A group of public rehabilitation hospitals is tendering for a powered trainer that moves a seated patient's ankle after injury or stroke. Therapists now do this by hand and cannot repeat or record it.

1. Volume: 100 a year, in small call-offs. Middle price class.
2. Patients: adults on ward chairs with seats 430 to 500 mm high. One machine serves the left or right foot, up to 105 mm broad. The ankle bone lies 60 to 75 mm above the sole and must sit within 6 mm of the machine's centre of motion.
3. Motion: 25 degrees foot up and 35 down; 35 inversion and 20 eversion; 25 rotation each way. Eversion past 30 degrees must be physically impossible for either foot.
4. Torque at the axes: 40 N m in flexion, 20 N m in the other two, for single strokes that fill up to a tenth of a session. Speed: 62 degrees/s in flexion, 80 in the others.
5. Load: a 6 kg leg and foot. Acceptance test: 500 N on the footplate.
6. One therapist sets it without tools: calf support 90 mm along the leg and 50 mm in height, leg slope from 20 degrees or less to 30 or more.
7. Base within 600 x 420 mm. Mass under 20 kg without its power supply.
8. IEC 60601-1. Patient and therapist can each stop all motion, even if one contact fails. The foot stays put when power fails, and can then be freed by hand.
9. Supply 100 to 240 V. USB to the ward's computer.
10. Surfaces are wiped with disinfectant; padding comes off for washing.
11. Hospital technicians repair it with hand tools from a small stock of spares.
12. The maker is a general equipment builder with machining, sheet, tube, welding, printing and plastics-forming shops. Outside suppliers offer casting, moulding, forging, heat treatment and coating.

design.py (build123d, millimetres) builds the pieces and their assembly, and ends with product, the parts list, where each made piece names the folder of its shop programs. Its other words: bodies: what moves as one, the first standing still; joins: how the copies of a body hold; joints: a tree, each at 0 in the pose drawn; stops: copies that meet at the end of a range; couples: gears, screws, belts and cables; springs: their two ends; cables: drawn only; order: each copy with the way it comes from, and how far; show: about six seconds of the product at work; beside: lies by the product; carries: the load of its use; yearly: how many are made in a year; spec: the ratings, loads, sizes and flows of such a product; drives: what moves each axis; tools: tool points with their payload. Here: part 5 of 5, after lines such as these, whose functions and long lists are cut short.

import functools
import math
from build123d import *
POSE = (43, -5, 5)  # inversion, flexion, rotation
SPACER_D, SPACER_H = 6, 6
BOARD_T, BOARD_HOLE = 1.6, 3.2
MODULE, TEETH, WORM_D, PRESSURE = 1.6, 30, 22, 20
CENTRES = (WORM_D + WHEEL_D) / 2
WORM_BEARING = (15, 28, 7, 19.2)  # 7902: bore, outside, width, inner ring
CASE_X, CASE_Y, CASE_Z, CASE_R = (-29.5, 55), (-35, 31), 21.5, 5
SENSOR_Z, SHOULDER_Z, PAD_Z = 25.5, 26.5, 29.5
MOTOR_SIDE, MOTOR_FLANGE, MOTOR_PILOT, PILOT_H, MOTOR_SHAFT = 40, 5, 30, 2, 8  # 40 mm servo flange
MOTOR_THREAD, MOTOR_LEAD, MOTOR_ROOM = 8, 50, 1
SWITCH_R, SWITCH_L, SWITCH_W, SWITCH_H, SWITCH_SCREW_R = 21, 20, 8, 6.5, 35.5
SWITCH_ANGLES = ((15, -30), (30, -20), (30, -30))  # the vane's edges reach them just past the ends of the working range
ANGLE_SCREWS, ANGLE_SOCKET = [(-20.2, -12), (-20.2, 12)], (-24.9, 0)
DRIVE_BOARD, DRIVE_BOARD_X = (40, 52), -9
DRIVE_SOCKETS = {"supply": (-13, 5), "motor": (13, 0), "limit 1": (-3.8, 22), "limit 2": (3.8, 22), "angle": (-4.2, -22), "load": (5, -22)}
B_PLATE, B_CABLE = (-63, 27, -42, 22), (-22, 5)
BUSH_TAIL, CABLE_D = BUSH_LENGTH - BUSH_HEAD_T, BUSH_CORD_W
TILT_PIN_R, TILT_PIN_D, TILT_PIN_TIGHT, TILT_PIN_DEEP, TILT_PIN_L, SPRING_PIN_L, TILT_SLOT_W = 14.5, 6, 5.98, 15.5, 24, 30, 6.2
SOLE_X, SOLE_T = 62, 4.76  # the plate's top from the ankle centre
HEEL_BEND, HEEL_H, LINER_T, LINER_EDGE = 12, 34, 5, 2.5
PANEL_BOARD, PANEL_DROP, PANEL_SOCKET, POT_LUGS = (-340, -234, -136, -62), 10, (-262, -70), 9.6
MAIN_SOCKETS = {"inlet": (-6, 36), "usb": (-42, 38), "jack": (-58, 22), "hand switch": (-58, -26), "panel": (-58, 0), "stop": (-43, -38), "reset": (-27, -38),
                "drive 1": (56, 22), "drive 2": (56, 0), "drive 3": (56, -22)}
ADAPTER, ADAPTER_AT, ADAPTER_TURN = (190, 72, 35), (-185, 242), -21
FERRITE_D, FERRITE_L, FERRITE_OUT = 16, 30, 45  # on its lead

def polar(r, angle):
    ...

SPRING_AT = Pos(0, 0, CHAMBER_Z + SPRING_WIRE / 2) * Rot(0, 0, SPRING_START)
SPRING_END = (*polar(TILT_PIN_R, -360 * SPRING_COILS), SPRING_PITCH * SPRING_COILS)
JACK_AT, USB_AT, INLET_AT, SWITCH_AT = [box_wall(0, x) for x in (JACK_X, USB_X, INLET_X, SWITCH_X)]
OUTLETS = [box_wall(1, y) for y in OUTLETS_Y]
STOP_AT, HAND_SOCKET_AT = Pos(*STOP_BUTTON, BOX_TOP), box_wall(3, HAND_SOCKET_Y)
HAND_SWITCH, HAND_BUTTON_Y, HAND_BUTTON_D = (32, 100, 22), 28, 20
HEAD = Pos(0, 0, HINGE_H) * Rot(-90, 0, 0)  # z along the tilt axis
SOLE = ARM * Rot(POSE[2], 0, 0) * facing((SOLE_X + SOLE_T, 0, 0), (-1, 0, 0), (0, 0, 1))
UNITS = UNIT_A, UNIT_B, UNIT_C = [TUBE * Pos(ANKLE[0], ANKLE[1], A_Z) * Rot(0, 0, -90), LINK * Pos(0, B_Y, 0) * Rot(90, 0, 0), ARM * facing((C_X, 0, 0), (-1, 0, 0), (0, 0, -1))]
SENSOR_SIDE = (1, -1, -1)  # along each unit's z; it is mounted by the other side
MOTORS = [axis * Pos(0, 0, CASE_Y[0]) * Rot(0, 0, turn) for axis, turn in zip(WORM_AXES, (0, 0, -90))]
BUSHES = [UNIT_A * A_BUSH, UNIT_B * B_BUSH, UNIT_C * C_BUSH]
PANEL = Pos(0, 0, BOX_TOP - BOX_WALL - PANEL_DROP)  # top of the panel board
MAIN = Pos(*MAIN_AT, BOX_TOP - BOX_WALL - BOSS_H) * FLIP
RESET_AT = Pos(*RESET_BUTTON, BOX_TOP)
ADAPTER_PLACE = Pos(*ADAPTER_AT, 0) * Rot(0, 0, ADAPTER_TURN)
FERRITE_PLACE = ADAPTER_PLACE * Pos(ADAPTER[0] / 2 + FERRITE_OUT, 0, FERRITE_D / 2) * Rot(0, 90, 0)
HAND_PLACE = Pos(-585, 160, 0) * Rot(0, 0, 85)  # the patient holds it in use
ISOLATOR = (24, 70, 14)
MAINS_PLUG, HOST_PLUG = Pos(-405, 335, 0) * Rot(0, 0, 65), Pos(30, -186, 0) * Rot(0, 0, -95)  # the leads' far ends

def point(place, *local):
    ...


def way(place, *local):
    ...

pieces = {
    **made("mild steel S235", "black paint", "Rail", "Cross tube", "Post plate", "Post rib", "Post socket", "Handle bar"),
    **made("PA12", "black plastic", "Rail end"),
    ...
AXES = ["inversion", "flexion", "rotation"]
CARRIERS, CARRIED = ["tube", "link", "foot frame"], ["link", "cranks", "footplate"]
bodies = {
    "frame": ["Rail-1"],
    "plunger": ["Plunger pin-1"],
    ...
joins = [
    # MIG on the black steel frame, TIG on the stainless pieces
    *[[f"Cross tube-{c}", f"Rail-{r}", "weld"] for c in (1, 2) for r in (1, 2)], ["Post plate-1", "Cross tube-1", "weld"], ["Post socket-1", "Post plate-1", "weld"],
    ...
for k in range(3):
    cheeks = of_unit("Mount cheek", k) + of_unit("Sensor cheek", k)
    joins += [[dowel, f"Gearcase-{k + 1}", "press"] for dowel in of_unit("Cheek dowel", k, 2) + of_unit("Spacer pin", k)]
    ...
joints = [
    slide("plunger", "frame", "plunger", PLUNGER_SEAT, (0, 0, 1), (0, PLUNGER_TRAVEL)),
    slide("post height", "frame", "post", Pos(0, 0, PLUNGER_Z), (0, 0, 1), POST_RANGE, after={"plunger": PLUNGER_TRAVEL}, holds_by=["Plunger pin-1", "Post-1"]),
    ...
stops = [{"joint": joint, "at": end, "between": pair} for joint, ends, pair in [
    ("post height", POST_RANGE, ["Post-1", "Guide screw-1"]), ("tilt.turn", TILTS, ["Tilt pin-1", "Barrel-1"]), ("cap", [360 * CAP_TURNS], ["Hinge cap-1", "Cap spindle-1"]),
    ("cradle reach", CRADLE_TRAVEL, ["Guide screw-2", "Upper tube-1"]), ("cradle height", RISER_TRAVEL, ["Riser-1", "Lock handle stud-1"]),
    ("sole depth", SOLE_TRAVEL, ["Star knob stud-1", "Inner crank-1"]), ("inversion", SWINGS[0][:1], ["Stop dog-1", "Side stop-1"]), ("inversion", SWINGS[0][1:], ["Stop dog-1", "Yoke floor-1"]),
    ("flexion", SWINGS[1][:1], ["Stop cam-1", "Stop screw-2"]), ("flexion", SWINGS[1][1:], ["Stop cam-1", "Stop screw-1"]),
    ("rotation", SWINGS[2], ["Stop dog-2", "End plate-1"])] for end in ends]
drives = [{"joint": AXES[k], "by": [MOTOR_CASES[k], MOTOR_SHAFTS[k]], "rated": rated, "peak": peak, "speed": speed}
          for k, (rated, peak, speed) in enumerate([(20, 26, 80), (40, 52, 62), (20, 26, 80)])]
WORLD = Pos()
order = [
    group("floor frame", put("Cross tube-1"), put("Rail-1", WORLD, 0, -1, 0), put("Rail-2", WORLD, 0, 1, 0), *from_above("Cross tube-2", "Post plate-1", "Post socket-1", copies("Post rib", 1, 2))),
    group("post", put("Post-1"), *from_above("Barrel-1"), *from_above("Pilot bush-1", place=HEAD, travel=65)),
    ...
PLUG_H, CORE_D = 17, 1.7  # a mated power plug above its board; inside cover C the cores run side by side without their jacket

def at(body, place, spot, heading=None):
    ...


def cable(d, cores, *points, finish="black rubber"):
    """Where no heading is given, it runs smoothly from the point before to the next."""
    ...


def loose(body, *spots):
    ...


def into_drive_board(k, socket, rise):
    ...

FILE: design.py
def unit_leads(k):
    body, gear, side = CARRIERS[k], UNITS[k], SENSOR_SIDE[k]
    level, leads = side * (SENSOR_Z + SWITCH_H / 2), []
    for n, angle in enumerate(sorted(side * a for a in SWITCH_ANGLES[k])):
        lane, socket = (43, 53 if k == 2 else 47)[n], f"limit {n + 1}"
        leads.append(cable(2, 3, at(body, gear, (*polar(SWITCH_R + SWITCH_L, angle), level), (*polar(1, angle), 0)),
                           at(body, gear, (lane, polar(SWITCH_R + SWITCH_L, angle)[1] - (10 if angle < 0 else 7), level), (0, -1, 0)), at(body, gear, (lane, -42, level), (0, -1, 0)),
                           at(body, gear, (22, -58 - 3 * n, side * 27), (-1, 0, 0)), at(body, gear, (DRIVE_BOARD_X + DRIVE_SOCKETS[socket][0] + (14 if side > 0 else 2), -62 - 2 * n, 22 if side > 0 else 6)),
                           *into_drive_board(k, socket, 10), finish="grey plastic"))
    socket_x, over = ANGLE_SOCKET[0], side * (SENSOR_Z + SPACER_H + BOARD_T + 1.4)
    leads.append(cable(1.5, 4, at(body, gear, (socket_x, -3, over), (0, -1, 0)), at(body, gear, (socket_x, -20, over), (0, -1, 0)), at(body, gear, (socket_x + 1, -46, side * 31), (0, -1, 0)),
                       at(body, gear, (-20, -66 if side > 0 else -62, 0 if side > 0 else -28), (0.3 if side > 0 else 1, 0, -side)), *into_drive_board(k, "angle", 12), finish="white plastic"))
    leads.append(cable(1.5, 4, at(body, gear, (CENTRES - WORM_BEARING[1] / 2, CASE_Y[0] + 4.2, 0), (-1, 0, 0)), at(body, gear, (13, -39, 0), (0, -1, 0)), at(body, gear, (13, -48, 0), (0, -1, 0)),
                       at(body, gear, (5, -62, -11), (-0.6, 0, -0.8)), *into_drive_board(k, "load", 10), finish="red plastic"))
    outlet = at(body, MOTORS[k], (-MOTOR_SIDE / 2 - 3, 0, -MOTOR_LEAD), (-1, 0, 0))
    if k == 2:
        way_round = [at(body, gear, *spot) for spot in (((35, -77, -32), (0, 1, 0)), ((24, -66, -32), (-1, 0, 0)), ((4, -66, -12), (0, 0, 1)), ((4, -66, -6.5), (0, 0, 1)))]
        return leads + [cable(CORE_D, 8, outlet, *way_round, *into_drive_board(k, "motor", BOARD_T + PLUG_H))]
    return leads + [cable(3.5, 8, outlet, at(body, gear, (1.5, -73, 0), (0, 1, 0)), *into_drive_board(k, "motor", BOARD_T + PLUG_H))]


def drive_cable(k, outlet, hanging, inside):
    bush, body = BUSHES[k], CARRIERS[k]
    outside = [at("frame", OUTLETS[outlet], (0, 0, 14), (0, 0, 1)), *hanging, at(body, bush, (0, 0, 9), (0, 0, -1))]
    inside = [at(body, bush, (0, 0, -BUSH_TAIL), (0, 0, -1)), *[at(body, UNITS[k], *spot) for spot in inside], *into_drive_board(k, "supply", BOARD_T + PLUG_H)]
    return [cable(CABLE_D, 4, *outside, inside[0]), cable(CORE_D, 4, *inside)] if k == 2 else [cable(CABLE_D, 4, *outside, *inside)]


# A turn of spare cable in cover B lets it be plugged in while the cover stands 80 off
SERVICE_LOOP = [((B_CABLE[0] + 1.5 * n - 5, -92 + 16 * math.sin(math.radians(90 * n)), B_CABLE[1] - 16 + 16 * math.cos(math.radians(90 * n))), (0.06, *polar(1, -90 * n))) for n in range(5)]


def into_main_board(socket):
    return [at("frame", MAIN, (*MAIN_SOCKETS[socket], z), (0, 0, -1)) for z in (12, BOARD_T)]


def box_lead(d, cores, place, depth, socket, *by, finish="black rubber"):
    return cable(d, cores, at("frame", place, (0, 0, -depth), (0, 0, -1)), *loose("frame", *by), *into_main_board(socket), finish=finish)


def under_socket(socket, dx, dy, z=39):
    x, y, _ = point(MAIN, *MAIN_SOCKETS[socket], 0)
    return (x + dx, y + dy, z)


cables = [
    *drive_cable(0, 0, loose("frame", (8, -80, 32), (50, -28, 42), (70, 14, 66)) + loose("tube", (52, 36, 124), (14, 12, 154), (-38, -20, 167)),
                 [((-24, 20, 38.7), (0, -1, 0)), ((-24, -60, 38.7), (0, -1, 0)), ((-23, -77, 22), (0, 0, -1))]),
    *drive_cable(1, 2, loose("frame", (-8, -40, 34), (34, -24, 22), (50, 14, 30), (54, 56, 56), (84, 105, 88)) + loose("tube", (50, 140, 122)) + loose("link", (-262, 70, 235)), SERVICE_LOOP),
    *drive_cable(2, 1, loose("frame", (11, -64, 38), (60, -19, 50), (112, 60, 82), (116, 94, 114)) + loose("tube", (82, 114, 174)) + loose("foot frame", (50, 98, 238), (47, 90, 280)),
                 [((48, -6, -24.5), (0, -1, 0)), ((48, -40, -24.5), (0, -1, 0)), ((22, -66, -24.5), (-1, 0, 0)), ((-6, -66, -20), (-1, 0, 0.4)), ((-22, -66, -1.5), (0, 0, 1))]),
    *[lead for k in range(3) for lead in unit_leads(k)],
    *[box_lead(4, 4, OUTLETS[k], 14, f"drive {k + 1}", under_socket(f"drive {k + 1}", 10, -16)) for k in range(3)],
    cable(2.4, 1, at("frame", INLET_AT, (2, 0, -18), (0, 0, -1)), at("frame", SWITCH_AT, (-15, 0, -32), (1, 0, 0)), at("frame", SWITCH_AT, (-3.5, 0, -20), (0, 0, 1)), finish="red plastic"),
    cable(2.4, 1, at("frame", SWITCH_AT, (3.5, 0, -20), (0, 0, -1)), *loose("frame", under_socket("inlet", 0, -16)), *into_main_board("inlet"), finish="red plastic"),
    cable(2.4, 1, at("frame", INLET_AT, (-2, 0, -18), (0, 0, -1)), *loose("frame", (-224, -112, 42), under_socket("inlet", -12, -12)), *into_main_board("inlet")),
    box_lead(3, 4, USB_AT, 14, "usb", (-280, -128, 42), (-246, -90, 40), under_socket("usb", -12, -12), finish="grey plastic"),
    box_lead(2, 2, JACK_AT, 15, "jack", (-305, -110, 42), (-275, -56, 36), under_socket("jack", -14, -2)),
    box_lead(3, 4, HAND_SOCKET_AT, 14, "hand switch", (-360, 60, 42), (-290, 24, 40), under_socket("hand switch", -16, 0), finish="red plastic"),
    box_lead(3, 4, STOP_AT, 28, "stop", (-328, 86, 38), (-285, 70, 38), under_socket("stop", -14, 10), finish="red plastic"),
    box_lead(2, 2, RESET_AT, 16, "reset", (-243, 128, 48), under_socket("reset", -4, 16)),
    cable(4, 14, at("frame", PANEL, (*PANEL_SOCKET, -BOARD_T), (0, 0, -1)), at("frame", WORLD, (-262, -54, 46), (0, 1, 0)), *loose("frame", under_socket("panel", -16, -4)), *into_main_board("panel"), finish="grey plastic"),
    cable(3.5, 4, at("frame", USB_AT, (0, 0, 25), (0, 0, 1)), *loose("frame", (-287, -228, 22), (-240, -238, 3), (-170, -227, 2), (-50, -180, 2)), at("frame", HOST_PLUG, (0, -ISOLATOR[1] / 2, ISOLATOR[2] / 2), (0, 1, 0))),
    cable(4.5, 2, at("frame", INLET_AT, (0, 0, 32), (0, 0, 1)), *loose("frame", (-222, -236, 28), (-180, -244, 6), (-100, -244, 3), (60, -230, 3), (100, -175, 24), (102, -128, 35), (104, -92, 27),
                                                                    (108, -58, 5), (110, -26, 2.4), (94, -3, 2.4), (64, 2, 2.4), (40, 30, 2.4), (14, 84, 14), (8, 133, 33), (0, 164, 22)),
          at("frame", FERRITE_PLACE, (0, 0, FERRITE_L / 2), (0, 0, -1))),
    cable(4.5, 2, at("frame", FERRITE_PLACE, (0, 0, -FERRITE_L / 2), (0, 0, -1)), at("frame", ADAPTER_PLACE, (ADAPTER[0] / 2, 0, 18), (-1, 0, 0))),
    cable(5, 2, at("frame", ADAPTER_PLACE, (-ADAPTER[0] / 2, 0, 18), (-1, 0, 0)), *loose("frame", (-325, 298, 4)), at("frame", MAINS_PLUG, (0, -17, 8), (0, 1, 0))),
    # The hand switch's lead is coiled, and pulls out to 2 m
    cable(4, 4, at("frame", HAND_SOCKET_AT, (0, 0, 14), (0, 0, 1)), *loose("frame", (-452, 96, 30), (-482, 98, 4), (-492, 128, 3)), at("frame", HAND_PLACE, (0, -HAND_SWITCH[1] / 2, HAND_SWITCH[2] / 2), (0, 1, 0))),
]

product = {
    "name": "Ankle rehabilitation robot",
    "yearly": 100,
    "pieces": pieces,
    "bodies": bodies,
    "joins": joins,
    "joints": joints,
    "stops": stops,
    "couples": [{"follows": f"{AXES[k]} worm", "drive": AXES[k], "ratio": -TEETH * SENSOR_SIDE[k], "between": [f"Worm-{k + 1}", f"Worm wheel-{k + 1}"]} for k in range(3)],
    "springs": [{"copy": "Tilt spring-1", "from": ["post", point(HEAD * SPRING_AT, *SPRING_END)], "to": ["tube", point(HEAD * SPRING_AT, TILT_PIN_R, 0, 0)]}],
    "drives": drives,
    "tools": [{"on": "Footplate-1", "at": point(SOLE, 60, 0, SOLE_T + LINER_T), "payload_kg": 6}],
    "cables": cables,
    "order": order,
    "beside": ["Mains adapter-1", "Lead ferrite-1", "Mains plug-1", "Computer plug-1", "Hand switch-1", "Hand switch button-1"],
    "carries": [{"on": ["Cradle-1"], "newtons": 60}, {"on": ["Footplate-1"], "newtons": 60}],
    "show": [
        {"move": {"inversion": -POSE[0]}, "seconds": 1},
        {"move": {"flexion": 41}, "seconds": 0.8}, {"move": {"flexion": -21}, "seconds": 1.1}, {"move": {"flexion": -POSE[1], "rotation": 22}, "seconds": 0.6},
        {"move": {"rotation": -32}, "seconds": 0.8}, {"move": {"rotation": -POSE[2], "inversion": -65}, "seconds": 0.6},
        {"move": {"inversion": -25, "flexion": 25, "rotation": 10}, "seconds": 0.8}, {"move": {"inversion": 0, "flexion": 0, "rotation": 0}, "seconds": 0.7},
    ],
    "spec": {
        "grams": 17000,
        "volts": 24, "watts": 300,
        "loads": [{"on": "Footplate-1", "newtons": 500, "way": way(SOLE, 0, 0, -1), "at": point(SOLE, 0, 0, SOLE_T)},
                  *[{"joint": drive["joint"], "newton_metres": drive["rated"]} for drive in drives]],
    },
}
